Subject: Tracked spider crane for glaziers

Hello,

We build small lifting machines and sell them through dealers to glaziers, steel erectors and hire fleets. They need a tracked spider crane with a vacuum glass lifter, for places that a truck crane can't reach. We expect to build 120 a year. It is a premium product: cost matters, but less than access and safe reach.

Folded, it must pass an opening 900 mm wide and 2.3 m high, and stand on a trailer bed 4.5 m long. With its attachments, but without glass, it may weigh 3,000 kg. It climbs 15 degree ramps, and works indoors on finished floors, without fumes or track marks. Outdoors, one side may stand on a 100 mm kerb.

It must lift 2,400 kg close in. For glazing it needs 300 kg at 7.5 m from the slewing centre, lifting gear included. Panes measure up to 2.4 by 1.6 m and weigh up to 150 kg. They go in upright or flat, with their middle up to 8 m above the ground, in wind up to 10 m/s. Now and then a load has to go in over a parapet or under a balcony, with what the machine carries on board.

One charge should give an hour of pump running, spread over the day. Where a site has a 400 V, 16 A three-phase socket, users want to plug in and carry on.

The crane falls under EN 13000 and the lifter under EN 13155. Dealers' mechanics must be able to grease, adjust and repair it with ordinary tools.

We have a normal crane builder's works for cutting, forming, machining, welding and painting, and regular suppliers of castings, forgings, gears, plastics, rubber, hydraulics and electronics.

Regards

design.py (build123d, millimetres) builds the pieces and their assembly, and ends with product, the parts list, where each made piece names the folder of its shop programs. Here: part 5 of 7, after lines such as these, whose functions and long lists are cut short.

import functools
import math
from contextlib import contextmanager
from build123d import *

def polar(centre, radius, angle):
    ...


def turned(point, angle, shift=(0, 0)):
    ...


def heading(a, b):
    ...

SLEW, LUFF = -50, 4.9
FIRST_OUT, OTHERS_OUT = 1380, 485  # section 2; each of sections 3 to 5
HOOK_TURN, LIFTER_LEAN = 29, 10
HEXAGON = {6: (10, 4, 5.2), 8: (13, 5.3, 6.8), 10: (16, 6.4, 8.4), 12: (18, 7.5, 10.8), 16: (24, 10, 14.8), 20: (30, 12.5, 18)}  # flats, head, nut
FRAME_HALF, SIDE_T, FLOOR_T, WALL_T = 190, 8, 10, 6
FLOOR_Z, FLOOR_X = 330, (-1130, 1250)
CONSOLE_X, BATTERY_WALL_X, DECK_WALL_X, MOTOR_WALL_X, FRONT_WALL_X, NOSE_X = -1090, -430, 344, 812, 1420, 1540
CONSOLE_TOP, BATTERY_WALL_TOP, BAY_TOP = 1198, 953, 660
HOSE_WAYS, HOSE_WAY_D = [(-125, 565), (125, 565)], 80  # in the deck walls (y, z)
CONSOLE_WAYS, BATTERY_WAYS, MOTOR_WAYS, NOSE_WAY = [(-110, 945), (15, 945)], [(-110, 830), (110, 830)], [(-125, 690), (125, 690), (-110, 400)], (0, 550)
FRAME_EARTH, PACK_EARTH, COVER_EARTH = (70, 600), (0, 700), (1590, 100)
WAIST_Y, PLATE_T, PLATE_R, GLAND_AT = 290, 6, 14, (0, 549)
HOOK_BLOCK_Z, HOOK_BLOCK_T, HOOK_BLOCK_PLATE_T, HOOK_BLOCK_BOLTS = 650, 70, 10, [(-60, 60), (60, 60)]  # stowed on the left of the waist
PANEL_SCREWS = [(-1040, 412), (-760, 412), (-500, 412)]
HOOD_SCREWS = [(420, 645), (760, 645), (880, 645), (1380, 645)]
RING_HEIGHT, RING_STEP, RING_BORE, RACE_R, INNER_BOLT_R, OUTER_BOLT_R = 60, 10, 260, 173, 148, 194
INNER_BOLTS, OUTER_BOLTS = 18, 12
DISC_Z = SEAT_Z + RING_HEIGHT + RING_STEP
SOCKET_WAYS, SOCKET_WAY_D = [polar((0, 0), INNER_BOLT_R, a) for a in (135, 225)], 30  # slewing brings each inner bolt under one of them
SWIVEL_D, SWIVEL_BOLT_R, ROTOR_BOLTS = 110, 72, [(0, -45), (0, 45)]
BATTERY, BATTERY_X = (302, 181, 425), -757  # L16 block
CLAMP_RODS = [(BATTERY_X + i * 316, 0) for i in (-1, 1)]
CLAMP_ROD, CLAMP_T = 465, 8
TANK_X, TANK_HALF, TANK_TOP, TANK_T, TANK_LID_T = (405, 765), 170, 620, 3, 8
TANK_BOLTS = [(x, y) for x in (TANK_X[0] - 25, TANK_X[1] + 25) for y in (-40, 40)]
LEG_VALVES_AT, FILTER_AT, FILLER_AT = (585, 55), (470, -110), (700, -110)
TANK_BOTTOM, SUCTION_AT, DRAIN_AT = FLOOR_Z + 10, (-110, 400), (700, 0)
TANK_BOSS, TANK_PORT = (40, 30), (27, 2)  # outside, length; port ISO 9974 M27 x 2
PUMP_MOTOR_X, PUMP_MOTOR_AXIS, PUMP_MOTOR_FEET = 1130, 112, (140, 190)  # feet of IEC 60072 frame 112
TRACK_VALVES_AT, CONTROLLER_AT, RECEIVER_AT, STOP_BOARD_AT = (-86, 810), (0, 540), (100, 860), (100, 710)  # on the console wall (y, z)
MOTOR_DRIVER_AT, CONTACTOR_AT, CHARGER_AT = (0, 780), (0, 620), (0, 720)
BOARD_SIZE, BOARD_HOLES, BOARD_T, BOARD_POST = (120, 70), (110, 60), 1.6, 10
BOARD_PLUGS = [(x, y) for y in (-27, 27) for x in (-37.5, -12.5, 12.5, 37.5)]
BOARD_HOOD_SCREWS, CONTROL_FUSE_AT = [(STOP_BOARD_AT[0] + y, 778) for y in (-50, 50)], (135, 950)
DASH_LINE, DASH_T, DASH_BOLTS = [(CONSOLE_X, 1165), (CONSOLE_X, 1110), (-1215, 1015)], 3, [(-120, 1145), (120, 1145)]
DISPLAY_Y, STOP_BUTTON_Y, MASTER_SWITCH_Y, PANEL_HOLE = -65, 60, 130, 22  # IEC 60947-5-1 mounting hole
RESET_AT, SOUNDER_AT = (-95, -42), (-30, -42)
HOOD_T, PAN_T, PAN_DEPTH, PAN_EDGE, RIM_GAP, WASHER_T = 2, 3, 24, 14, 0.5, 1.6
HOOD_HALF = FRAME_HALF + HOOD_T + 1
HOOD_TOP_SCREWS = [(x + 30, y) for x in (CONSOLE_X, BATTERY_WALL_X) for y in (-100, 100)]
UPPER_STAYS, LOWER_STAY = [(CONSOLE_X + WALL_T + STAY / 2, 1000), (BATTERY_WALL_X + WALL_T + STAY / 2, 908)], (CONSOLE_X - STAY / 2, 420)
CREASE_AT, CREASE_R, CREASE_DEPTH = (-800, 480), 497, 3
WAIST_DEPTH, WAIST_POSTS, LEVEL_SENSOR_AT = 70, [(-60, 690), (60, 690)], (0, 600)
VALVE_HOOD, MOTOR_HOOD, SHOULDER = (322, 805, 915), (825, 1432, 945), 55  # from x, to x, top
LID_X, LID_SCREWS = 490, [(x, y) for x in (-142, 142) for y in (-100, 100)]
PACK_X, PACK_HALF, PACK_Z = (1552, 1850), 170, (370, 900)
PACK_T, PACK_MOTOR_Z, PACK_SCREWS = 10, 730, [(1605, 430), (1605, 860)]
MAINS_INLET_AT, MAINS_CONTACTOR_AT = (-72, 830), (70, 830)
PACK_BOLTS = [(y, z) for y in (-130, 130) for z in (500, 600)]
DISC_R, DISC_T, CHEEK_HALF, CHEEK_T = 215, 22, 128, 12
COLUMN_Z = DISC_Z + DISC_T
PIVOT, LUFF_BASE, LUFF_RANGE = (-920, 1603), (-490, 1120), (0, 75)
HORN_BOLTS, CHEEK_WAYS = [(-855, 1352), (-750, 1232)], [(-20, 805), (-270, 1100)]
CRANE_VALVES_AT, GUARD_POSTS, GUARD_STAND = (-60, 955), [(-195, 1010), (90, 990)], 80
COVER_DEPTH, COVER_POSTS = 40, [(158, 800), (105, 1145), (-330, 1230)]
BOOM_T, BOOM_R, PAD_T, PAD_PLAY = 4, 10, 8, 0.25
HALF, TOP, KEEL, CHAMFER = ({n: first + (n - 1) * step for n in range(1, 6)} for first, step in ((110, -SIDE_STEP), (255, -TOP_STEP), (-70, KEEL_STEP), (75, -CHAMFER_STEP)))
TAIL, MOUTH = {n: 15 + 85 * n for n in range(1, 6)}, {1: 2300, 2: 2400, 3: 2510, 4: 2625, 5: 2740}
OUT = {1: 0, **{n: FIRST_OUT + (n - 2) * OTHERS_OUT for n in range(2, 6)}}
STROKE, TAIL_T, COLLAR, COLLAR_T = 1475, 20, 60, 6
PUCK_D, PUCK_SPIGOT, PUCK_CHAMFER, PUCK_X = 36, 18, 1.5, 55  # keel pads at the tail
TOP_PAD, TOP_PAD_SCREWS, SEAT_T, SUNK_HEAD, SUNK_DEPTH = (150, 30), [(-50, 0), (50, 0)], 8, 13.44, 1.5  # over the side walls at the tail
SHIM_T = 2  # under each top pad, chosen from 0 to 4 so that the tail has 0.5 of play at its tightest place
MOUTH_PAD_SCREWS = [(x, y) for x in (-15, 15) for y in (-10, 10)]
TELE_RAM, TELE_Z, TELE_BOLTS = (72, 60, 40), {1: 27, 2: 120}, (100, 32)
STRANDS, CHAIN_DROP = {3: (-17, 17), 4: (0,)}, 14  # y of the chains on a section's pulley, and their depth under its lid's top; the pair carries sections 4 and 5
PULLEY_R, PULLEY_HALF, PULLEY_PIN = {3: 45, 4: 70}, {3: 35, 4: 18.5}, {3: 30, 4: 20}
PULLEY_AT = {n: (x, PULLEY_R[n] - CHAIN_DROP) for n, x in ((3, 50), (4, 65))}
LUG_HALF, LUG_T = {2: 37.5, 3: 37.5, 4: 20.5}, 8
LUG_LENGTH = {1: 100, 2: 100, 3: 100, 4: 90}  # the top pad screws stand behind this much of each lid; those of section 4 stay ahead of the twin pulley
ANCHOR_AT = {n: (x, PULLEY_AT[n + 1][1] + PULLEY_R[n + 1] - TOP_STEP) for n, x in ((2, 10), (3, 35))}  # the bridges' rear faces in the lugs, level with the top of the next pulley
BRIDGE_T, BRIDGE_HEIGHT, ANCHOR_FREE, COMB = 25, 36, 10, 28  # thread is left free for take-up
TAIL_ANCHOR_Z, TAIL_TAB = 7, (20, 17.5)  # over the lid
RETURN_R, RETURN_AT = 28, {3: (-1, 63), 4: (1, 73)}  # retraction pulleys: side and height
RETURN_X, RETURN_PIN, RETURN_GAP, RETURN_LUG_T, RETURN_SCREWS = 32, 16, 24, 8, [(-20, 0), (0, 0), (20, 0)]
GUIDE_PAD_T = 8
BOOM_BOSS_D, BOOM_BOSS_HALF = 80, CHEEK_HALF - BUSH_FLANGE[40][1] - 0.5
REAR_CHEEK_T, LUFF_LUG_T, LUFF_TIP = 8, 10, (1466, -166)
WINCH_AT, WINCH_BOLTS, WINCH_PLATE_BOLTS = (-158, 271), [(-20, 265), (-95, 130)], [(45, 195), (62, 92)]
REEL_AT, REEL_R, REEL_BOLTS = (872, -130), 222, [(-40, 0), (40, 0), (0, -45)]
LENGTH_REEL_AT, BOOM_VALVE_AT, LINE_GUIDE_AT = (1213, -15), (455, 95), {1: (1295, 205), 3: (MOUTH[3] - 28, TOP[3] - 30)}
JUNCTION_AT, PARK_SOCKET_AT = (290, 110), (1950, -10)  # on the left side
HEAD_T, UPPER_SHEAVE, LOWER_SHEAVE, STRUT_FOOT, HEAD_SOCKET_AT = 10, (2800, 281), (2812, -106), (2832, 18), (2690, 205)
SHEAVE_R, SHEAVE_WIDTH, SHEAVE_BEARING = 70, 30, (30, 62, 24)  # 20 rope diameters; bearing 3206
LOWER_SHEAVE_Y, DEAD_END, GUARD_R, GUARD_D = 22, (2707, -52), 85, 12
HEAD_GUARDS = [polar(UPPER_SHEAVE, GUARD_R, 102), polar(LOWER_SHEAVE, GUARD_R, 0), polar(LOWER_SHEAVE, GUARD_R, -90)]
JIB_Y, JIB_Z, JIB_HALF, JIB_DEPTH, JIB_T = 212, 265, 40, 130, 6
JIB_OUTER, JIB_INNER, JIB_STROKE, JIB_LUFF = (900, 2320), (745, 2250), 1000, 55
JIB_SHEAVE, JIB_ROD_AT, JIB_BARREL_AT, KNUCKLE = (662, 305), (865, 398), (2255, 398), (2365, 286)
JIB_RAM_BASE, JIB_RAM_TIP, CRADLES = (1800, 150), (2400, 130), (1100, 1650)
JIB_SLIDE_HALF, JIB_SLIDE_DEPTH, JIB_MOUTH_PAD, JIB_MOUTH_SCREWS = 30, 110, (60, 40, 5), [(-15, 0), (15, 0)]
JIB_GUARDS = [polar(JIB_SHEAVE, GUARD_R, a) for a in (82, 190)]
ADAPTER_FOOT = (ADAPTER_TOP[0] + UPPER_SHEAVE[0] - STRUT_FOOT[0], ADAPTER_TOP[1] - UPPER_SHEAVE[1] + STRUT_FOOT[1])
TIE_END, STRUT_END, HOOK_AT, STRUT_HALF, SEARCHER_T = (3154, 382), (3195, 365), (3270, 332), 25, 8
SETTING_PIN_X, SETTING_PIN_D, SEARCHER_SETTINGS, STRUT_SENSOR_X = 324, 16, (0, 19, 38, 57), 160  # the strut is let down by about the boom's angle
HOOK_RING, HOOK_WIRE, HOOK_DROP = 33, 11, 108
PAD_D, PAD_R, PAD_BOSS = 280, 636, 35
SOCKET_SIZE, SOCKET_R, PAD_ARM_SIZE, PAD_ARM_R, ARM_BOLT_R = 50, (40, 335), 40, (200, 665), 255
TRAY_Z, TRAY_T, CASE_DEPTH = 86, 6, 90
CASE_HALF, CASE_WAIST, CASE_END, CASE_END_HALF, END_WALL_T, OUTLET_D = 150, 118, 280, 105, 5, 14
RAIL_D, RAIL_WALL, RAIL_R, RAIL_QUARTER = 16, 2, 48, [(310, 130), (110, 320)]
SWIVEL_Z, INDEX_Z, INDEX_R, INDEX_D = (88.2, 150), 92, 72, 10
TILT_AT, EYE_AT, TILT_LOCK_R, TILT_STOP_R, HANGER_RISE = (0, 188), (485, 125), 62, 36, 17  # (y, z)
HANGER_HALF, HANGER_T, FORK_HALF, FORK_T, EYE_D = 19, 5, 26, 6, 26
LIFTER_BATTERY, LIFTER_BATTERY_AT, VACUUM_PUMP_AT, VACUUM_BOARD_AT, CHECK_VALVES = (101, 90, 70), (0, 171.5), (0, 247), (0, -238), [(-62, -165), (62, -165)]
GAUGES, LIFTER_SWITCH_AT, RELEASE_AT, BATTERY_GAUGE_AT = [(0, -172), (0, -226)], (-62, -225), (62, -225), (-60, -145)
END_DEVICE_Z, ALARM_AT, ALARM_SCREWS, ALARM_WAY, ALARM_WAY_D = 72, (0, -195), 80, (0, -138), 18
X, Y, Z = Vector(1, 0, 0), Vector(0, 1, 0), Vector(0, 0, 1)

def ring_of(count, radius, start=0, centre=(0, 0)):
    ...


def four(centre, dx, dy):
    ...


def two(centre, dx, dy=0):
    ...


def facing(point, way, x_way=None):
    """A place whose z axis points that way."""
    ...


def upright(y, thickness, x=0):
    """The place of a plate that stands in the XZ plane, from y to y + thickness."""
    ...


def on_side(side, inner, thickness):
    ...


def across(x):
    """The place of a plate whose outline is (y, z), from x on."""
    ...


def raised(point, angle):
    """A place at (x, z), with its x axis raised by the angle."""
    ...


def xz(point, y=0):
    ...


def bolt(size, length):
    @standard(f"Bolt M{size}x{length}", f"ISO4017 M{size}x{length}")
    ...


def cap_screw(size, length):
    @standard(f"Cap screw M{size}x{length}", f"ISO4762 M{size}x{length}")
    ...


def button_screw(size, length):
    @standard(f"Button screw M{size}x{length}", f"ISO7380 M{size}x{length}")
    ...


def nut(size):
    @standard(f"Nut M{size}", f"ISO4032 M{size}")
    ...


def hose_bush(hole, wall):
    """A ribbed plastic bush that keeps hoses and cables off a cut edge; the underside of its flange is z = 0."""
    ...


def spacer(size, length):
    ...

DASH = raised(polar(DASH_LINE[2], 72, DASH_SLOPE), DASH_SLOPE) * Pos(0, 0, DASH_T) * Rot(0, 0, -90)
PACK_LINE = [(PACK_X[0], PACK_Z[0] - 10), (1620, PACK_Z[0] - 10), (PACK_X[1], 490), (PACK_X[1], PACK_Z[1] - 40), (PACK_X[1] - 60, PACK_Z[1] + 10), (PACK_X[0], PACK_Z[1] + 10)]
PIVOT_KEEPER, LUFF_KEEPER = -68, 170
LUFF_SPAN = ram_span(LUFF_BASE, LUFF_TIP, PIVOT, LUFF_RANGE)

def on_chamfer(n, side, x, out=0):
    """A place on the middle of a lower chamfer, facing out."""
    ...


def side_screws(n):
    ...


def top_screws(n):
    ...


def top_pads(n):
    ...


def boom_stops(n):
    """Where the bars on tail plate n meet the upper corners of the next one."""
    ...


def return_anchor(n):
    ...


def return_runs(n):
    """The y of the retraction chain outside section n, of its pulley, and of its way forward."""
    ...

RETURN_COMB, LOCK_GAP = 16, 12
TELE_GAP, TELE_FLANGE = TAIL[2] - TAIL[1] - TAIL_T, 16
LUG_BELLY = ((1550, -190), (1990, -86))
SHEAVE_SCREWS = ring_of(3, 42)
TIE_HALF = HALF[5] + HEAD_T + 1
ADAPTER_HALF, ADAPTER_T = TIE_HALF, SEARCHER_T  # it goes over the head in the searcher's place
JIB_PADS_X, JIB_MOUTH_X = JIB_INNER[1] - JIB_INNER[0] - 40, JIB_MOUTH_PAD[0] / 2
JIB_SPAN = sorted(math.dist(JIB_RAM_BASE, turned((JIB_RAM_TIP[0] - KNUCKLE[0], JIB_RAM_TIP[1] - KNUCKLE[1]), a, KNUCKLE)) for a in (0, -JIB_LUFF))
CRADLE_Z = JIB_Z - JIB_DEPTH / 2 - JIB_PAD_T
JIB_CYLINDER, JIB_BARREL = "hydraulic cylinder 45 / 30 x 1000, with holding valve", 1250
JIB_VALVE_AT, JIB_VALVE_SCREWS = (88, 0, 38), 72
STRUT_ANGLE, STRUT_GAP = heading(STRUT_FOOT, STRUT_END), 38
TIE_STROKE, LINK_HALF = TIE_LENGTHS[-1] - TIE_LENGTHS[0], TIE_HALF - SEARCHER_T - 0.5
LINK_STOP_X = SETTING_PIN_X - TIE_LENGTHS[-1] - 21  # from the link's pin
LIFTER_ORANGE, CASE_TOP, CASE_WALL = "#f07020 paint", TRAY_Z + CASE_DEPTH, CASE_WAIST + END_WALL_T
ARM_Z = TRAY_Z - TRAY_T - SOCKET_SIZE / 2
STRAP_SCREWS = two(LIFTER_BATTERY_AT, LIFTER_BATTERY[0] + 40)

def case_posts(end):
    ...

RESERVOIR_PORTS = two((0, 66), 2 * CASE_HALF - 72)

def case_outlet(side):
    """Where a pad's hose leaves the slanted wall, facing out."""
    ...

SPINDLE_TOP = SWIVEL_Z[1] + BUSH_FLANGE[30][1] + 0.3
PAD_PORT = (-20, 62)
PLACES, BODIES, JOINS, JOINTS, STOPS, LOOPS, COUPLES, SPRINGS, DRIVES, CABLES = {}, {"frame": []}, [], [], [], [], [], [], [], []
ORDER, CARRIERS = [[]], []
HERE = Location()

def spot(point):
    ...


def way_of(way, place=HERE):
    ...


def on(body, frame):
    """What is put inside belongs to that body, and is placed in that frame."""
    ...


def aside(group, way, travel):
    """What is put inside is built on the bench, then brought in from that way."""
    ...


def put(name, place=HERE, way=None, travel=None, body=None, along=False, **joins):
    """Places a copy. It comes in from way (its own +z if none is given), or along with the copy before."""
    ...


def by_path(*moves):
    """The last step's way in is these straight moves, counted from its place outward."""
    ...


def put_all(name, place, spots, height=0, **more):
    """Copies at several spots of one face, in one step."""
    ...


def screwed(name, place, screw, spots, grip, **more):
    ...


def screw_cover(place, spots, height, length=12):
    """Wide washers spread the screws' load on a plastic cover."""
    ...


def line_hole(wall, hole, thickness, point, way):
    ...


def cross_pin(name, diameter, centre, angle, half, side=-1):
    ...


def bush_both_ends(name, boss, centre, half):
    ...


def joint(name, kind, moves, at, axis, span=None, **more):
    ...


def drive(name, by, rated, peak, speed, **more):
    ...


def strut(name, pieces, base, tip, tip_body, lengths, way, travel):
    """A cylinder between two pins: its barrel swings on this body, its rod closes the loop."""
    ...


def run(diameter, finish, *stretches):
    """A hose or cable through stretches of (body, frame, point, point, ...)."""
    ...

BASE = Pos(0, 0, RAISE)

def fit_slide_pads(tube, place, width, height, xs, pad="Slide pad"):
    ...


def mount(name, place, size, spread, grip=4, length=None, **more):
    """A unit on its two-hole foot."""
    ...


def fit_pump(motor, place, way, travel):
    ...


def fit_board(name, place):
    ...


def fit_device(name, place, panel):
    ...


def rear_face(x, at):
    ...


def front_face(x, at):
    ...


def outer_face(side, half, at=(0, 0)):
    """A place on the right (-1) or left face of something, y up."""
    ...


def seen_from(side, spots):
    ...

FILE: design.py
def fit_power():
    for x, y in reversed(four((BATTERY_X, 0), BATTERY[0] + 0.3, BATTERY[1] + 0.5)):
        put("Battery", Pos(x, y, FLOOR_Z) * Rot(0, 0, 180 * (y < 0)))
        by_path(Z * 110, X * -22, Y * math.copysign(400, y))
    top = FLOOR_Z + BATTERY[2]
    put("Battery clamp", Pos(BATTERY_X, 0, top))
    by_path(Z * 40, Y * 400)
    put_all("Clamp rod", Pos(0, 0, FLOOR_Z - FLOOR_T - 10 + CLAMP_ROD), CLAMP_RODS, way=-Z, travel=CLAMP_ROD)
    put_all(nut(8), Pos(0, 0, FLOOR_Z - FLOOR_T) * Rot(180, 0, 0), CLAMP_RODS, travel=100)
    for p in CLAMP_RODS:
        put(nut(8), Pos(*p, top + CLAMP_T))
        by_path(Z * 30, Y * 400)
    put("Battery fuse", Pos(BATTERY_X + (BATTERY[0] + 0.3) / 2 + 110, (BATTERY[1] + 0.5) / 2 + 45, top), clamp="Battery-1")
    by_path(Z * 25, Y * 300)
    with aside("oil tank", Z, 650):
        shell = put("Tank shell", Pos(TANK_X[0], 0, 0))
        ends = [put("Tank rear end", Pos(TANK_X[0], 0, 0) * Rot(0, 0, 180), -X, weld=shell), put("Tank front end", Pos(TANK_X[1], 0, 0), X, weld=shell)]
        put("Suction boss", front_face(TANK_X[1], SUCTION_AT), weld=ends[1])
        put("Suction boss", facing((*DRAIN_AT, TANK_BOTTOM + TANK_T), -Z), weld=shell)
        put("Tank lid", Pos(0, 0, TANK_TOP), weld=[shell, *ends])
    put_all(bolt(8, 12), Pos(0, 0, FLOOR_Z), TANK_BOLTS, TANK_T, travel=700)
    put("Drain plug", facing((*DRAIN_AT, TANK_BOTTOM + TANK_T - TANK_BOSS[1]), -Z))
    put("Hose tail", front_face(TANK_X[1] + TANK_BOSS[1], SUCTION_AT), travel=100)
    lid_face = Pos(0, 0, TANK_TOP + TANK_LID_T)
    mount("Leg valves", lid_face * Pos(*LEG_VALVES_AT), 8, 284, 8, travel=350)
    mount("Return filter", lid_face * Pos(*FILTER_AT), 8, 96, 8, travel=450)
    put("Filler cap", lid_face * Pos(*FILLER_AT), travel=300)
    fit_pump("Pump motor", Pos(PUMP_MOTOR_X, 0, FLOOR_Z), Z, 650)
    mount("Motor controller", front_face(MOTOR_WALL_X + WALL_T, MOTOR_DRIVER_AT), 6, 220, way=Z, travel=250)
    mount("Contactor", front_face(MOTOR_WALL_X + WALL_T, CONTACTOR_AT), 6, 100)
    by_path(X * 120, Z * 400)
    mount("Charger", rear_face(FRONT_WALL_X, CHARGER_AT), 6, 280, way=Z, travel=300)
    mount("Track valves", rear_face(CONSOLE_X, TRACK_VALVES_AT), 8, 170, 8, 25, travel=250)
    for p in two(TRACK_VALVES_AT, 170):
        put(nut(8), front_face(CONSOLE_X + WALL_T, p))
        by_path(X * 40, Y * -300)
    mount("Controller", rear_face(CONSOLE_X, CONTROLLER_AT), 6, 230, travel=250)
    mount("Radio receiver", rear_face(CONSOLE_X, RECEIVER_AT), 6, 110, travel=250)
    fit_board("Stop board", rear_face(CONSOLE_X, STOP_BOARD_AT))
    put("Board hood", Pos(CONSOLE_X, STOP_BOARD_AT[0], 0), -X, 250)
    for k, p in enumerate(BOARD_HOOD_SCREWS):
        put(button_screw(6, 8), rear_face(CONSOLE_X - HOOD_T, p), along=k > 0)
    mount("Control fuse", rear_face(CONSOLE_X, CONTROL_FUSE_AT) * Rot(0, 0, 180), 6, 64, travel=250)
    with aside("dash", -X, 250):
        put("Dash")
        put("Display", DASH * Pos(-DISPLAY_Y, 0))
        put_all(cap_screw(6, 12), DASH * Pos(-DISPLAY_Y, 0, -DASH_T) * Rot(180, 0, 0), two((0, 0), 110))
        fit_device("Stop button", DASH * Pos(-STOP_BUTTON_Y, 0), DASH_T)
        fit_device("Push button", DASH * Pos(*RESET_AT), DASH_T)
        fit_device("Sounder", DASH * Pos(*SOUNDER_AT), DASH_T)
        fit_device("Master switch", DASH * Pos(-MASTER_SWITCH_Y, 0), DASH_T)
    put_all(bolt(6, 10), across(CONSOLE_X - DASH_T) * Rot(0, 180, 0), DASH_BOLTS)
    put(bolt(6, 10), front_face(FRONT_WALL_X + WALL_T, FRAME_EARTH))
    with aside("power pack", X, 100):
        line_hole(put("Pack back", Pos(PACK_X[0], 0, 0)), HOSE_WAY_D, PACK_T, (PACK_X[0] + PACK_T, *NOSE_WAY), X)
        put(bolt(6, 10), rear_face(PACK_X[0], PACK_EARTH))
        fit_pump("Mains motor", facing((PACK_X[0] + PACK_T, 0, PACK_MOTOR_Z), X, Z), X, 100)
        mount("Mains inlet", rear_face(PACK_X[0], MAINS_INLET_AT), 6, 120)
        mount("Mains contactor", rear_face(PACK_X[0], MAINS_CONTACTOR_AT), 6, 104)
    put_all(bolt(10, 25), across(NOSE_X) * Rot(0, 180, 0), PACK_BOLTS)


def fit_hoods():
    for side in (-1, 1):
        put("Battery panel", on_side(side, FRAME_HALF, HOOD_T), Y * side, 30)
        put_all(button_screw(6, 10), outer_face(side, FRAME_HALF + HOOD_T), seen_from(side, PANEL_SCREWS))
    put("Rear hood", HERE, Z, 850)
    for k, (x, y) in enumerate(HOOD_TOP_SCREWS):
        put(button_screw(6, 10), Pos(x, y, (CONSOLE_TOP if k < 2 else BATTERY_WALL_TOP) + HOOD_T), along=k > 0)
    for side, name in ((-1, "Right hood side"), (1, "Left hood side")):
        put(name, outer_face(side, HOOD_HALF))
        screw_cover(outer_face(side, HOOD_HALF), seen_from(side, UPPER_STAYS), PAN_DEPTH, 16)
        screw_cover(outer_face(side, HOOD_HALF), seen_from(side, [LOWER_STAY]), PAN_DEPTH - CREASE_DEPTH, 16)
    with aside("valve hood", Z, 300):
        hood = put("Valve hood")
        put_all("Clinch nut", facing((LID_X, 0, VALVE_HOOD[2] - HOOD_T), -Z, X), LID_SCREWS, press=hood)
    screwed("Hood lid", Pos(LID_X, 0, VALVE_HOOD[2]), button_screw(5, 8), LID_SCREWS, HOOD_T)
    with aside("motor hood", Z, 320):
        hood = put("Motor hood")
        put("Hood end", across(MOTOR_HOOD[0]), -X, weld=hood)
        put("Hood end", across(MOTOR_HOOD[1] - HOOD_T), X, weld=hood)
    with aside("pack cover", X, 320):
        wrap = put("Pack wrap")
        for side in (-1, 1):
            put("Pack side", on_side(side, PACK_HALF, HOOD_T), Y * side, weld=wrap)
        put(bolt(6, 10), facing((*COVER_EARTH, PACK_LINE[0][1]), -Z))
        put(nut(6), Pos(*COVER_EARTH, PACK_LINE[0][1] + HOOD_T), travel=20)
    for side in (-1, 1):
        put_all(button_screw(6, 10), outer_face(side, FRAME_HALF + HOOD_T), seen_from(side, HOOD_SCREWS))
        put_all(button_screw(6, 10), outer_face(side, PACK_HALF + HOOD_T), seen_from(side, PACK_SCREWS))
    waist = outer_face(-1, WAIST_Y + PLATE_T)
    mount("Inclinometer", waist * Pos(*LEVEL_SENSOR_AT), 6, 90, travel=100)
    put_all(spacer(6, WAIST_DEPTH - PAN_T), waist, WAIST_POSTS)
    put("Waist cover", waist)
    screw_cover(waist, WAIST_POSTS, WAIST_DEPTH)
    screwed("Hook block", outer_face(1, WAIST_Y + HOOK_BLOCK_PLATE_T, (0, HOOK_BLOCK_Z)), bolt(12, 80), HOOK_BLOCK_BOLTS, HOOK_BLOCK_T)


COLUMN = BASE * Rot(0, 0, SLEW)
BOOM = COLUMN * raised(PIVOT, LUFF)
SECTION = {n: BOOM * Pos(OUT[n], 0, 0) for n in OUT}
JIB = BOOM * Pos(0, JIB_Y, 0)
HOOK = SECTION[5] * raised(HOOK_AT, -LUFF)
EYE_DROP = HOOK_DROP + HOOK_RING - HOOK_WIRE - EYE_D / 2
LIFTER = HOOK * Rot(0, 0, HOOK_TURN) * Pos(0, 0, -EYE_DROP) * Rot(0, LIFTER_LEAN, 0) * facing((0, 0, 0), -X, -Y) * Pos(0, -EYE_AT[0], -EYE_AT[1])
COLUMN_HALF = CHEEK_HALF + CHEEK_T

def fit_column():
    with aside("column", Z, 700):
        disc = put("Column disc", Pos(0, 0, DISC_Z))
        webs = [put(name, HERE, Z, 50, weld=disc) for name in ("Column front", "Column back")]
        cheeks = [put("Column cheek", on_side(side, CHEEK_HALF, CHEEK_T), Y * side, 100, weld=[disc, *webs]) for side in (-1, 1)]
        put("Column neck", HERE, Z, 500, weld=cheeks)
        for at in CHEEK_WAYS:
            line_hole(cheeks[0], HOSE_WAY_D, CHEEK_T, xz(at, -COLUMN_HALF), -Y)
    for x, y in ring_of(OUTER_BOLTS, OUTER_BOLT_R):
        put(cap_screw(12, 45), Pos(x, y, COLUMN_Z))
        by_path(Z * 48, *([X * math.copysign(70, x)] if abs(y) < CHEEK_HALF else []), Z * 600 if x > CHEEK_HALF else Y * (math.copysign(210, y) - y))
    put_all(bolt(8, 40), Pos(0, 0, COLUMN_Z), ROTOR_BOLTS, travel=600)
    put_all("Disc plug", Pos(0, 0, COLUMN_Z), SOCKET_WAYS, travel=600, press=disc)
    right = outer_face(-1, COLUMN_HALF)
    mount("Crane valves", right * Pos(*CRANE_VALVES_AT), 8, 246, 8, 20)
    put_all(spacer(6, GUARD_STAND), right, GUARD_POSTS)
    screwed("Valve guard", right * Pos(0, 0, GUARD_STAND), button_screw(6, 12), GUARD_POSTS, HOOD_T)
    for side, name in ((-1, "Right column cover"), (1, "Left column cover")):
        put("Ballast horn", on_side(side, COLUMN_HALF, 10), Y * side)
        put_all(bolt(12, 25), outer_face(side, COLUMN_HALF + 10), seen_from(side, HORN_BOLTS))
        put_all(spacer(6, COVER_DEPTH - PAN_T), outer_face(side, COLUMN_HALF), seen_from(side, COVER_POSTS))
        put(name, outer_face(side, COLUMN_HALF))
        screw_cover(outer_face(side, COLUMN_HALF), seen_from(side, COVER_POSTS), COVER_DEPTH)


def build_sheave(name, middle):
    wheel = put("Sheave", middle, body=name)
    put("Sheave outer ring", middle, body=name, press=wheel)
    put("Sheave inner ring", middle, along=True)
    with on(name, CARRIERS[-1][1]):
        screwed("Bearing cover", middle * Pos(0, 0, SHEAVE_BEARING[2] / 2), button_screw(5, 12), SHEAVE_SCREWS, HOOD_T)
    joint(name, "hinge", name, middle.position, Y)


def fit_sheave(name, centre, spacer_name, way, twin=0):
    """A sheave between its spacers; with twin, two of them, each that far from the middle."""
    beside = lambda y, side: put(spacer_name, facing(xz(centre, y + side * (SHEAVE_BEARING[2] / 2 + 0.1)), Y * side), travel=20)
    with aside(name, way, 200):
        build_sheave(name, facing(xz(centre, -twin), -Y))
        for side in (-1, 1):
            beside(-twin, side)
        if twin:
            with aside(name + " 2", Y, 40):
                build_sheave(name + " 2", facing(xz(centre, twin), -Y))
                beside(twin, 1)


def fit_guards(name, spots, sheaves, half, plate):
    for p, centre in zip(spots, sheaves):
        put(name, facing(xz(p), Y), xz(polar((0, 0), 1, heading(centre, p))), 60)
    for side in (-1, 1):
        put_all(button_screw(6, plate + 10), outer_face(side, half + plate), seen_from(side, spots))


def in_lug(n, point):
    """A point (x, z) of the lugs on the mouth of section n."""
    return MOUTH[n] - LUG_LENGTH[n] + point[0], TOP[n] + point[1]


def anchor_shoulder(n):
    x, z = in_lug(n, ANCHOR_AT[n])
    return x + BRIDGE_T + HEXAGON[16][2] + ANCHOR_FREE, z


LUGS, BRIDGES = {2: "Anchor lug", 3: "Pulley lug", 4: "Front pulley lug"}, {2: "Twin anchor bridge", 3: "Anchor bridge"}
PULLEYS = {3: ("Twin chain pulley", "Twin pulley pin"), 4: ("Chain pulley", "Pulley pin")}


def weld_section(n):
    shell = put(f"Trough {n}")
    tail = put(f"Tail plate {n}", across(TAIL[n] - TAIL_T), -X, weld=shell)
    if n in STRANDS:
        bars = put_all("Boom stop", across(TAIL[n]), boom_stops(n), weld=tail)
        STOPS.append({"joint": f"telescope {n}", "at": -OTHERS_OUT, "between": [f"Tail plate {n + 1}-1", bars[0]]})
    top = put(f"Lid {n}", HERE, Z, 50, weld=[shell, tail])
    if n < 5:
        put(f"Collar {n}", HERE, X, COLLAR + 10, weld=shell)
    if n in LUGS:
        lugs = [put(LUGS[n], Pos(*xz(in_lug(n, (0, 0)))) * on_side(side, LUG_HALF[n], LUG_T), Z, 30, weld=top) for side in (-1, 1)]
        for side, lug in zip((-1, 1), lugs):
            place = Pos(MOUTH[n] - LUG_LENGTH[n] / 2, 0, TOP[n]) * Rot(0, 0, 90 - 90 * side) * Pos(-LUG_LENGTH[n] / 2, LUG_HALF[n] + LUG_T, 0)
            put(f"Lid doubler {n}", place, Y * side, 80, weld=[top, lug])
        if n == 2:
            put("Lid strap", Pos(MOUTH[n], 0, TOP[n]), Z, 100, weld=[top, *lugs])
        if n in ANCHOR_AT:
            x, z = in_lug(n, ANCHOR_AT[n])
            put(BRIDGES[n], front_face(x, (0, z)), Z, 60, weld=lugs)
    if n in RETURN_AT:
        for dz in (-RETURN_GAP / 2 - RETURN_LUG_T, RETURN_GAP / 2):
            put("Return lug", Pos(TAIL[n] - TAIL_T, return_runs(n)[1], RETURN_AT[n][1] + dz) * Rot(0, 0, 180), -X, weld=tail)
    if n in LINE_GUIDE_AT:
        put("Guide pad", outer_face(-1, HALF[n], LINE_GUIDE_AT[n]), weld=top)
    if n == 5:
        for side in (-1, 1):
            put("Head plate", on_side(side, HALF[n], HEAD_T), Y * side, weld=[shell, top])
    if n == 1:
        cheeks = [put("Boom cheek", on_side(side, HALF[n], REAR_CHEEK_T), Y * side, weld=[shell, top]) for side in (-1, 1)]
        boss = put("Boom boss", facing((0, -BOOM_BOSS_HALF, 0), Y), weld=cheeks)
        lugs = [put("Luff lug", on_side(side, HALF[n], LUFF_LUG_T), Y * side, weld=shell) for side in (-1, 1)]
        put("Luff lug belly", raised(LUG_BELLY[0], heading(*LUG_BELLY)), -Z, 200, weld=lugs)
        put("Reel bracket", on_side(-1, HALF[n], REAR_CHEEK_T), -Y, weld=shell)
        for x in CRADLES:
            put("Jib cradle", Pos(x, 0, 0), Y, weld=[shell, top])
        bush_both_ends("Flanged bush 40", boss, (0, 0), BOOM_BOSS_HALF)
    else:
        put_all("Pad seat", Pos(0, 0, TOP[n]), top_pads(n), weld=top)
        for side, at in zip((-1, 1), top_pads(n)):
            put("Pad shim", Pos(*at, TOP[n] + SEAT_T))
            screwed("Top pad", Pos(*at, TOP[n] + SEAT_T + SHIM_T), "Sunk screw", TOP_PAD_SCREWS, PAD_T - SUNK_DEPTH)
            put("Keel pad", on_chamfer(n, side, TAIL[n] + PUCK_X), press=shell)
    if n - 1 in RETURN_AT:
        for y in STRANDS[n - 1]:
            put("Tail anchor", front_face(TAIL[n], (y, TOP[n] + TAIL_ANCHOR_Z)), Z, 30)
            put(nut(12), rear_face(TAIL[n] - TAIL_T, (y, TOP[n] + TAIL_ANCHOR_Z)), travel=25)
        seat = facing((TAIL[n] - TAIL_T, return_runs(n - 1)[2], RETURN_AT[n - 1][1]), -X, Z)
        with aside(f"return anchor {n}", -X, 30):
            put("Chain anchor", seat * Pos(0, 0, LOCK_GAP))
            put(nut(10), seat, X, 40)


def fit_mouth(n):
    """Pads, pulley and chain anchors at the mouth of section n, once the next one is in."""
    if n + 1 in RETURN_AT:
        wall = facing(return_anchor(n), Y * RETURN_AT[n + 1][0], X)
        put("Return block", wall * Pos(0, 0, -BOOM_T - 8), X, 130)
        put_all(button_screw(8, 12), wall, RETURN_SCREWS)
    for side in (-1, 1):
        put(f"Mouth pad {n}", on_chamfer(n, side, MOUTH[n] - COLLAR / 2, -BOOM_T - PAD_T), X, COLLAR + 10)
        put_all(button_screw(6, 16), on_chamfer(n, side, MOUTH[n] - COLLAR / 2, COLLAR_T), MOUTH_PAD_SCREWS)
        put_all("Pad screw", outer_face(side, HALF[n + 1] + PAD_PLAY), seen_from(side, side_screws(n)))
        for at, more in zip(side_screws(n), (COLLAR_T, 0)):
            put("Pad nut", outer_face(side, HALF[n] + more, at), travel=25)
    put_all("Pad screw", Pos(0, 0, TOP[n + 1] + PAD_PLAY), top_screws(n))
    put_all("Pad nut", Pos(0, 0, TOP[n]), top_screws(n))
    if n in PULLEYS:
        name, centre, (pulley, pin) = f"chain pulley {n}", in_lug(n, PULLEY_AT[n]), PULLEYS[n]
        with aside(name, X, 150), on(name, SECTION[n]):
            bush_both_ends(f"Flanged bush {PULLEY_PIN[n]}", put(pulley, facing(xz(centre), -Y)), centre, PULLEY_HALF[n])
        cross_pin(pin, PULLEY_PIN[n], centre, 90, LUG_HALF[n] + LUG_T)
        joint(name, "hinge", name, xz(centre), Y)
    if n in ANCHOR_AT:  # the rear nut draws the chain tight and times the sections; the front one locks it
        x, z = in_lug(n, ANCHOR_AT[n])
        for k, y in enumerate(STRANDS[n + 1], 1):
            with aside(f"tension anchor {k} of section {n}", X, 120):
                put("Tension anchor", front_face(anchor_shoulder(n)[0], (y, z)))
                put(nut(16), front_face(x + BRIDGE_T, (y, z)), -X, 70)
            put(nut(16), rear_face(x, (y, z)), travel=50)
    if n in LINE_GUIDE_AT:
        put("Line guide", outer_face(-1, HALF[n] + GUIDE_PAD_T, LINE_GUIDE_AT[n]))


def fit_return_pulley(n):
    name, middle = f"return pulley {n}", Pos(TAIL[n] - TAIL_T - RETURN_X, return_runs(n)[1], RETURN_AT[n][1])
    shoulder = middle * Pos(0, 0, -RETURN_GAP / 2 - RETURN_LUG_T)
    put("Return pulley", middle, -X, 50, body=name)
    put("Pulley screw", shoulder)
    put(nut(12), shoulder * Rot(180, 0, 0), travel=25)
    joint(name, "hinge", name, middle.position, Z)


def nest_section(n):
    """Section n with all that lies inside it."""
    with on(f"section {n}", SECTION[n]):
        weld_section(n)
        if n < 5:
            with aside(f"section {n + 1}", X, 2600):
                ram = nest_section(n + 1)
            fit_mouth(n)
            out = OUT[n + 1] - OUT[n]
            joint(f"telescope {n}", "slide", f"section {n + 1}", (MOUTH[n], 0, TELE_Z[2]), X, (-out, STROKE - out))
            if ram:
                put(nut(20), rear_face(TAIL[n] - TAIL_T, (0, TELE_Z[n])))
                by_path(X * -20, Z * 300)
                drive(f"telescope {n}", ram, 45000, 56000, 170 // n)
            else:
                COUPLES.append({"follows": f"telescope {n}", "drive": "telescope 2", "ratio": 1, "cable": True})
        if n - 1 in TELE_Z:
            place = Pos(TAIL[n] - TAIL_T, 0, TELE_Z[n - 1]) * Rot(0, 0, 180)
            barrel = put("Telescope barrel", place, -X, 1700)
            rod = put("Telescope rod", place * Pos(TELE_GAP + OUT[n] - OUT[n - 1], 0, 0), body=f"section {n - 1}", along=True)
        if n in RETURN_AT:
            fit_return_pulley(n)
        if n - 1 in TELE_Z:
            put_all(cap_screw(10, 30), place * across(TELE_FLANGE), four((0, 0), *TELE_BOLTS))
            return barrel, rod


def fit_boom():
    ram = strut("luff cylinder", ("Luff barrel", "Luff rod"), LUFF_BASE, turned(LUFF_TIP, LUFF, PIVOT), "section 1", LUFF_SPAN, Z, 300)
    cross_pin("Column pin", 40, LUFF_BASE, LUFF_KEEPER, COLUMN_HALF)
    with aside("boom", Z, 500):
        nest_section(1)
        with on("section 1", BOOM):
            beside = HALF[1] + REAR_CHEEK_T
            frame = put("Winch frame", outer_face(-1, 0, WINCH_AT), -X, 200)
            drum = put("Winch drum", outer_face(-1, 0, WINCH_AT), body="winch drum", along=True)
            for side in (-1, 1):
                put("Winch plate", on_side(side, beside, REAR_CHEEK_T), X, 300)
                put_all(bolt(12, 20), outer_face(side, beside + REAR_CHEEK_T), seen_from(side, WINCH_BOLTS))
                put_all(bolt(12, 30), outer_face(side, beside + REAR_CHEEK_T), seen_from(side, WINCH_PLATE_BOLTS))
                for at in WINCH_PLATE_BOLTS:
                    put(nut(12), facing(xz(at, side * HALF[1]), Y * -side))
                    by_path(Y * -side * 40, Z * 300)
            joint("winch", "hinge", "winch drum", xz(WINCH_AT), Y)
            drive("winch", (frame, drum), 870, 1050, 227)
            put("Reel hub", outer_face(-1, beside, REEL_AT))
            put("Reel drum", outer_face(-1, beside, REEL_AT), body="line reel", along=True)
            put_all(bolt(8, 20), outer_face(-1, HALF[1], REEL_AT) * Rot(0, 180, 0), REEL_BOLTS)
            joint("line reel", "hinge", "line reel", xz(REEL_AT), Y)
            screwed("Length reel", outer_face(-1, beside, LENGTH_REEL_AT), cap_screw(6, 16), two((0, -25), 150), 8)
            mount("Boom valve", outer_face(-1, beside, BOOM_VALVE_AT), 6, 90, 10, 16)
            mount("Inclinometer", outer_face(1, beside, BOOM_VALVE_AT), 6, 90)
            mount("Junction box", outer_face(1, beside, JUNCTION_AT), 6, 110)
            mount("Head socket", outer_face(1, HALF[1] + LUFF_LUG_T, PARK_SOCKET_AT), 6, 76)  # the stowed jib's line is plugged in here
    cross_pin("Column pin", 40, PIVOT, PIVOT_KEEPER, COLUMN_HALF)
    joint("luff", "hinge", "section 1", xz(PIVOT), -Y, [a - LUFF for a in LUFF_RANGE])
    with on("section 1", BOOM):
        cross_pin("Luff pin", 40, LUFF_TIP, 20, HALF[1] + LUFF_LUG_T)
    drive("luff", ram, 60000, 72000, 5.4)  # the peak holds at the shortest lever, with the boom right up


JIB_BARREL_PLACE = Pos(*xz(JIB_BARREL_AT)) * Rot(0, 0, 180)


def fit_jib():
    with aside("jib", Z, 400):
        tube = put("Jib tube", Pos(JIB_OUTER[0], 0, JIB_Z))
        plates = [put("Knuckle plate", on_side(side, JIB_HALF, JIB_T), Y * side, weld=tube) for side in (-1, 1)]
        for side in (-1, 1):
            put("Jib ram lug", on_side(side, JIB_HALF, JIB_T), Y * side, weld=tube)
        for x in CRADLES:
            put("Jib pad", Pos(x, 0, CRADLE_Z), -Z, weld=tube)
        put("Barrel saddle", across(JIB_BARREL_AT[0] - JIB_BARREL + 15), Z, weld=tube)
        bush_both_ends("Bush 30", put("Knuckle boss", facing(xz(KNUCKLE, 0.5 - ADAPTER_HALF), Y), weld=plates), KNUCKLE, ADAPTER_HALF - 0.5)
        with on("jib slide", JIB), aside("jib slide", -X, 1400):
            slide = put("Jib slide", Pos(JIB_INNER[0], 0, JIB_Z))
            for side in (-1, 1):
                put("Jib head plate", on_side(side, JIB_SLIDE_HALF, JIB_T), Y * side, weld=slide)
            fit_sheave("jib sheave", JIB_SHEAVE, "Jib spacer", -X)
            cross_pin("Jib sheave pin", 30, JIB_SHEAVE, -20, JIB_SLIDE_HALF + JIB_T, 1)
            fit_guards("Jib rope guard", JIB_GUARDS, [JIB_SHEAVE] * 2, JIB_SLIDE_HALF, JIB_T)
            fit_slide_pads(slide, Pos(JIB_INNER[0], 0, JIB_Z), 2 * JIB_SLIDE_HALF, JIB_SLIDE_DEPTH, [JIB_PADS_X])
        mouth = JIB_OUTER[0] + JIB_MOUTH_X
        for side in (-1, 1):
            wall = facing((mouth, 0, JIB_Z + side * JIB_DEPTH / 2), Z * side, X)
            put("Jib mouth pad", wall * Pos(0, 0, -4 - JIB_MOUTH_PAD[2]), -X, 70)
            put_all(button_screw(6, 8), wall, JIB_MOUTH_SCREWS)
            put("Pad screw", outer_face(side, JIB_SLIDE_HALF + PAD_PLAY, (mouth, JIB_Z)))
            put("Pad nut", outer_face(side, JIB_HALF, (mouth, JIB_Z)), travel=30)
        barrel = put("Jib barrel", JIB_BARREL_PLACE, Z, body="jib extender barrel")
        rod = put("Jib rod", Pos(*xz(JIB_ROD_AT)) * Rot(0, 0, 180), body="jib extender rod", along=True)
        with on("jib slide", JIB):
            cross_pin("Jib rod pin", 20, JIB_ROD_AT, -90, JIB_SLIDE_HALF + JIB_T, 1)
        cross_pin("Jib barrel pin", 20, JIB_BARREL_AT, -125, JIB_HALF + JIB_T, 1)
        joint("jib extender swing", "hinge", "jib extender barrel", xz(JIB_BARREL_AT), -Y)
        with on("jib extender barrel", JIB):
            mount("Jib valve", JIB_BARREL_PLACE * Pos(*JIB_VALVE_AT), 6, JIB_VALVE_SCREWS, 10, 20)
            joint("jib extender stroke", "slide", "jib extender rod", xz(JIB_ROD_AT), -X, (0, JIB_STROKE))
        LOOPS.append({"between": ["jib extender rod", "jib slide"], "at": spot(xz(JIB_ROD_AT)), "axis": way_of(Y)})
        joint("jib extension", "slide", "jib slide", (JIB_OUTER[0], 0, JIB_Z), -X, (0, JIB_STROKE))
        drive("jib extension", (barrel, rod), 20000, 30000, 100)
        with on("jib adapter", JIB):
            with aside("jib adapter", X, 200):
                web = put("Adapter web", across(2545))
                for side in (-1, 1):
                    put("Adapter plate", on_side(side, ADAPTER_HALF, ADAPTER_T), Y * side, weld=web)
            cross_pin("Knuckle pin", 30, KNUCKLE, 0, ADAPTER_HALF + ADAPTER_T, 1)
            cross_pin("Upper head pin", 30, ADAPTER_FOOT, 110, ADAPTER_HALF + ADAPTER_T, 1)  # the head's own upper pin is the adapter's other one
        joint("jib luff", "hinge", "jib adapter", xz(KNUCKLE), Y, (0, JIB_LUFF))  # at work the adapter is fast to the boom's head and the jib moves; stowed it is the other way round
        drive("jib luff", strut("jib cylinder", ("Jib luff barrel", "Jib luff rod"), JIB_RAM_BASE, JIB_RAM_TIP, "jib adapter", JIB_SPAN, -Z, 200), 5000, 6400, 5)
        cross_pin("Jib barrel pin", 20, JIB_RAM_BASE, 90, JIB_HALF + JIB_T, 1)
        with on("jib adapter", JIB):
            cross_pin("Adapter pin", 20, JIB_RAM_TIP, 80, ADAPTER_HALF + ADAPTER_T, 1)
    for x in CRADLES:
        put_all(bolt(10, 20), facing((x, 0, CRADLE_Z - 8), -Z, X), two((0, 0), 44))


def fit_head():
    half = HALF[5] + HEAD_T
    mount("Head socket", outer_face(-1, half, HEAD_SOCKET_AT), 6, 76)
    fit_sheave("lower sheave", LOWER_SHEAVE, "Sheave spacer", -Z, LOWER_SHEAVE_Y)  # four falls lift 2,400 kg; the hook block is taken off for the searcher
    cross_pin("Head pin", 30, LOWER_SHEAVE, 140, half)
    fit_sheave("upper sheave", UPPER_SHEAVE, "Head spacer", Z)
    fit_guards("Rope guard", HEAD_GUARDS, [UPPER_SHEAVE, LOWER_SHEAVE, LOWER_SHEAVE], HALF[5], HEAD_T)
    cross_pin("Dead end pin", 20, DEAD_END, 150, half)


STRUT = raised(STRUT_FOOT, STRUT_ANGLE)


def fit_searcher():
    with on("searcher", SECTION[5]), aside("searcher", X, 200):
        tube = put("Searcher strut", STRUT * Pos(STRUT_GAP, 0, 0))
        feet = [put("Strut foot", STRUT * on_side(side, STRUT_HALF, PLATE_T), Y * side, weld=tube) for side in (-1, 1)]
        put("Strut boss", facing(xz(STRUT_FOOT, 0.5 - HALF[5]), Y), weld=feet)
        noses = [put("Searcher nose", on_side(side, STRUT_HALF, SEARCHER_T), Y * side, weld=tube) for side in (-1, 1)]
        put("Tie boss", facing(xz(TIE_END, 0.5 - LINK_HALF), Y), weld=noses)
        mount("Inclinometer", STRUT * Pos(STRUT_SENSOR_X, 0, 20), 6, 90)  # it tells the limiter the setting
    cross_pin("Head pin", 30, STRUT_FOOT, 150, HALF[5] + HEAD_T)
    joint("searcher swing", "hinge", "searcher", xz(STRUT_FOOT), Y)
    angle = heading(UPPER_SHEAVE, TIE_END)
    tie, link = (SECTION[5] * raised(p, angle) for p in (UPPER_SHEAVE, TIE_END))
    joint("tie swing", "hinge", "searcher tie", xz(UPPER_SHEAVE), Y)
    with on("searcher tie", tie):
        with aside("searcher tie", (X + Z).normalized(), 200):
            bridge = put("Tie bridge", Pos(0, 0, -20 - PLATE_T))
            bars = [put("Searcher tie", on_side(side, TIE_HALF, SEARCHER_T), Y * side, weld=bridge) for side in (-1, 1)]
            put("Searcher handle", Pos(115, -TIE_HALF - SEARCHER_T / 2, 20), weld=bars[0])
        cross_pin("Upper head pin", 30, (0, 0), 0, TIE_HALF + SEARCHER_T)
        with on("tie link", link):
            with aside("tie link", Z, 200):
                bridge = put("Link bridge", Pos(0, 0, -PLATE_T / 2))
                links = [put("Tie link", on_side(side, LINK_HALF, SEARCHER_T), Y * side, weld=bridge) for side in (-1, 1)]
            cross_pin("Tie pin", 20, (0, 0), 0, LINK_HALF + SEARCHER_T)
            stop = put("Shoulder screw", outer_face(1, LINK_HALF + SEARCHER_T, (LINK_STOP_X, 0)))
            LOOPS.append({"between": ["tie link", "searcher"], "at": spot((0, 0, 0)), "axis": way_of(Y)})
        hole = outer_face(-1, TIE_HALF + SEARCHER_T, (SETTING_PIN_X, 0))
        lock = put("Setting pin", hole, body="searcher lock")
        joint("searcher lock", "slide", "searcher lock", hole.position, -Y, (0, 165), loose=True)
        joint("searcher setting", "slide", "tie link", (SETTING_PIN_X, 0, 0), X, (0, round(TIE_STROKE, 2)), after={"searcher lock": 165}, holds_by=[lock, links[0]])
        STOPS.extend({"joint": "searcher setting", "at": at, "between": [stop, bars[1]]} for at in (0, round(TIE_STROKE, 2)))
    with on("hook swivel", HOOK):
        put("Hook swivel", HERE, -Z, 80)
        put("Hook", Rot(0, 0, HOOK_TURN), body="hook", along=True)
        joint("hook turn", "hinge", "hook", (0, 0, 0), Z, slack=True)
    with on("searcher", SECTION[5]):
        cross_pin("Hook pin", 20, HOOK_AT, 125, STRUT_HALF + SEARCHER_T)
        joint("hook swing", "hinge", "hook swivel", xz(HOOK_AT), -Y, slack=True)


ALARM = facing((*ALARM_AT, TRAY_Z - TRAY_T), -Z, X)


def build_pad_frame():
    tray = put("Lifter tray", Pos(0, 0, TRAY_Z - TRAY_T))
    put("Spindle", HERE, -Z, weld=tray)
    diagonals = [Rot(0, 0, 45 + 90 * k) for k in range(4)]
    sockets = [put("Arm socket", turn * Pos(SOCKET_R[0], 0, ARM_Z), -Z, weld=tray) for turn in diagonals]
    tanks = [put("Reservoir", Pos(side * (CASE_HALF - 25), -CASE_WAIST, TRAY_Z + CASE_DEPTH / 2) * Rot(0, 0, 90), Z, weld=tray) for side in (-1, 1)]
    for end in (Rot(0, 0, 0), Rot(0, 0, 180)):
        wall = put("Case end wall", end * Pos(0, 0, TRAY_Z) * upright(CASE_WAIST, END_WALL_T), Z, weld=[tray, *tanks])
        case = put("Case wall", end * Pos(0, 0, TRAY_Z), weld=[tray, wall])
        for side, (x, z) in zip((-1, 1), RESERVOIR_PORTS):
            put("Hose fitting", end * facing((x, CASE_WALL, TRAY_Z + z), Y), travel=12)
            by_path((end * Pos(0, 12, 0)).position, Z * 50)
            put(hose_bush(OUTLET_D, HOOD_T), end * Pos(0, 0, TRAY_Z) * case_outlet(side), press=case)
    put("Guard rail", Pos(0, 0, TRAY_Z - TRAY_T + RAIL_D / 2), travel=120, weld=sockets)
    for k, turn in enumerate(diagonals):
        put("Pad arm", turn * Pos(PAD_ARM_R[0], 0, ARM_Z), (turn * Pos(1, 0, 0)).position, 150)
        put(bolt(10, 65), turn * Pos(ARM_BOLT_R, 0, ARM_Z + SOCKET_SIZE / 2))
        put("Lock nut", turn * facing((ARM_BOLT_R, 0, ARM_Z - SOCKET_SIZE / 2), -Z), travel=20)
        put("Vacuum pad", turn * Pos(PAD_R, 0, 0) * Rot(0, 0, 0 if k % 2 else -2 * heading((0, 0), PAD_PORT)), -Z)
        put(bolt(10, 55), turn * Pos(PAD_R, 0, ARM_Z + PAD_ARM_SIZE / 2))
    floor = Pos(0, 0, TRAY_Z)
    put("Battery nest", floor * Pos(*LIFTER_BATTERY_AT), travel=100)
    put("Lifter battery", floor * Pos(*LIFTER_BATTERY_AT), travel=100)
    screwed("Battery strap", floor * Pos(*LIFTER_BATTERY_AT, HOOD_T), cap_screw(6, 10), [(x, 0) for x, _ in STRAP_SCREWS], HOOD_T, travel=100)
    mount("Vacuum pump", floor * Pos(*VACUUM_PUMP_AT), 6, 136, travel=100)
    for at in CHECK_VALVES:
        mount("Circuit valve", floor * Pos(*at), 6, 66, travel=100)
    fit_board("Vacuum board", floor * Pos(*VACUUM_BOARD_AT))
    for name, end in (("Push button", 1), ("Charging socket", -1)):
        fit_device(name, facing((0, end * CASE_END, TRAY_Z + END_DEVICE_Z), Y * end, X), HOOD_T)
    put(hose_bush(ALARM_WAY_D, TRAY_T), floor * Pos(*ALARM_WAY), travel=100, press=tray)
    mount("Vacuum alarm", ALARM, 6, ALARM_SCREWS, travel=100)
    put_all(spacer(6, CASE_DEPTH), floor, [*case_posts(1), *case_posts(-1)], travel=100)
    put("Upper case cover", Pos(0, 0, CASE_TOP))
    with aside("gauge panel", Z, 40):
        put("Gauge panel", Pos(0, 0, CASE_TOP) * Rot(0, 0, 180))
        for name, at in (*[("Vacuum gauge", p) for p in GAUGES], ("Lifter switch", LIFTER_SWITCH_AT), ("Release switch", RELEASE_AT), ("Battery gauge", BATTERY_GAUGE_AT)):
            fit_device(name, Pos(*at, CASE_TOP + HOOD_T), HOOD_T)
    put_all(button_screw(6, 12), Pos(0, 0, CASE_TOP + HOOD_T), [*case_posts(1), *case_posts(-1)])
    return tray


def fit_lifter():
    """The fork and the hanger are drawn in a side view, whose x is the lifter's y."""
    view = LIFTER * Rot(0, 0, 90)
    with on("hook", view):
        put("Eye spacer", facing(xz(EYE_AT, -HANGER_HALF), Y), linked="Hook-1")
    with on("hook", view), aside("lifter", -X, 100):
        with on("pad frame", LIFTER):
            tray = build_pad_frame()
        with on("fork", LIFTER), aside("fork", Z, 100):
            boss = put("Swivel boss", Pos(0, 0, SWIVEL_Z[0]))
            plate = put("Index plate", Pos(0, 0, INDEX_Z), travel=60, weld=boss)
            with on("fork", view):
                cheeks = [put("Fork cheek", on_side(side, FORK_HALF, FORK_T), Z, 60, weld=plate) for side in (-1, 1)]
            put("Flanged bush 30", facing((0, 0, SWIVEL_Z[0]), -Z), press=boss)
            put("Flanged bush 30", Pos(0, 0, SWIVEL_Z[1]), travel=160, press=boss)
        with on("pad frame", LIFTER):
            screwed("End washer", Pos(0, 0, SPINDLE_TOP), bolt(12, 25), [(0, 0)], 5, travel=140)
        with on("fork", LIFTER):
            lock = put("Index pin", Pos(0, -INDEX_R, INDEX_Z + 8), body="rotation lock", travel=100)
            joint("rotation lock", "slide", "rotation lock", (0, -INDEX_R, INDEX_Z), Z, (0, 25), loose=True)
            joint("lifter rotation", "hinge", "pad frame", (0, 0, TRAY_Z), Z, after={"rotation lock": 25}, holds_by=[lock, tray])
        with on("hook", view):
            with aside("hanger", Z, 150):
                back = put("Hanger back")
                sides = [put("Hanger side", on_side(side, HANGER_HALF, HANGER_T), Y * side, weld=back) for side in (-1, 1)]
                put("Tilt boss", facing(xz(TILT_AT, 0.5 - FORK_HALF), Y), weld=sides)
            stop = put(bolt(10, 80), outer_face(1, FORK_HALF + FORK_T + 0.3, polar(TILT_AT, TILT_STOP_R, HANGER_RISE)))
            put("Lock nut", outer_face(-1, FORK_HALF + FORK_T + 0.3, polar(TILT_AT, TILT_STOP_R, HANGER_RISE)), travel=20)
            hole = outer_face(1, FORK_HALF + FORK_T, polar(TILT_AT, TILT_LOCK_R, HANGER_RISE))
            lock = put("Tilt lock pin", hole, body="tilt lock")
            joint("tilt lock", "slide", "tilt lock", hole.position, Y, (0, 80), loose=True)
            joint("lifter tilt", "hinge", "fork", xz(TILT_AT), Y, (0, 90), after={"tilt lock": 80}, holds_by=[lock, cheeks[1]])
            STOPS.extend({"joint": "lifter tilt", "at": at, "between": [stop, cheeks[1]]} for at in (0, 90))
        with on("fork", view):
            cross_pin("Tilt pin", 20, TILT_AT, 180, FORK_HALF + FORK_T)
    with on("hook", view):
        put(bolt(16, 70), outer_face(-1, HANGER_HALF + HANGER_T, EYE_AT))
        put(nut(16), outer_face(1, HANGER_HALF + HANGER_T, EYE_AT), travel=30)
    with on("pad frame", LIFTER):
        put("Pane", HERE, -Z, 100)  # vacuum alone holds it: 3.7 kN on each pad


# ================================================================ hoses, cables and chains
HOSE, CABLE, RED_LEAD, EARTH = "black rubber", "#26282c rubber", "#b01818 rubber", "#8cb020 rubber"
LID_TOP = TANK_TOP + TANK_LID_T
HARNESS_END = (LEG_VALVES_AT[0] - 95, 95, LID_TOP + 64)


def at(place, *points):
    return [tuple((place * Pos(*p)).position) for p in points]


def in_way(centre, k):
    """The k-th of seven lines that share one hose way: its (y, z). Thin ones lie between them, at the halves."""
    return polar(centre, 25 * (k > 0), 60 * k)


def trunk(side, k, start, end):
    """Line k on its way forward from the console to the motor bay, between two of the stations."""
    stations = [(CONSOLE_X - 2, (15 if side > 0 else -110, 945)), (-960, (side * 100, 900)), (-560, (side * 110, 850)), (BATTERY_WALL_X + 2, (side * 110, 830)), (-380, (side * 120, 745)), (-398, (side * 125, 612)),
                (-DECK_WALL_X - 12, (side * 125, 563)), (-250, (side * 125, 562)), (250, (side * 125, 562)), (DECK_WALL_X + 12, (side * 125, 563)), (382, (side * 125, 602)), (382, (side * 125, 690)),
                (470, (side * 125, 750)), (720, (side * 125, 745)), (MOTOR_WALL_X + 2, (side * 125, 690))]
    line = []
    for number, (x, centre) in list(enumerate(stations))[start:end]:
        y, z = in_way(centre, k)
        climb = {4: 0.6, 5: 0.6, 10: -0.3, 11: -0.3}.get(number, 0)
        line.append((x + climb * (z - centre[1]), y, z))
    return line


def plug(place, k, lead=(0, 0, 30)):
    """The k-th plug of a board, and the first bit of its cable."""
    x, y = BOARD_PLUGS[k]
    return at(place * Pos(x, y, BOARD_POST + BOARD_T), (0, 0, 0), lead)


def socket_of(place, width, x=0):
    """The socket of a sealed box, and the first bit of its cable."""
    return at(place, (x, -width / 2 - 12, 16), (x, -width / 2 - 36, 20))


def lay(diameter, finish, *points):
    run(diameter, finish, ("frame", BASE, *points))
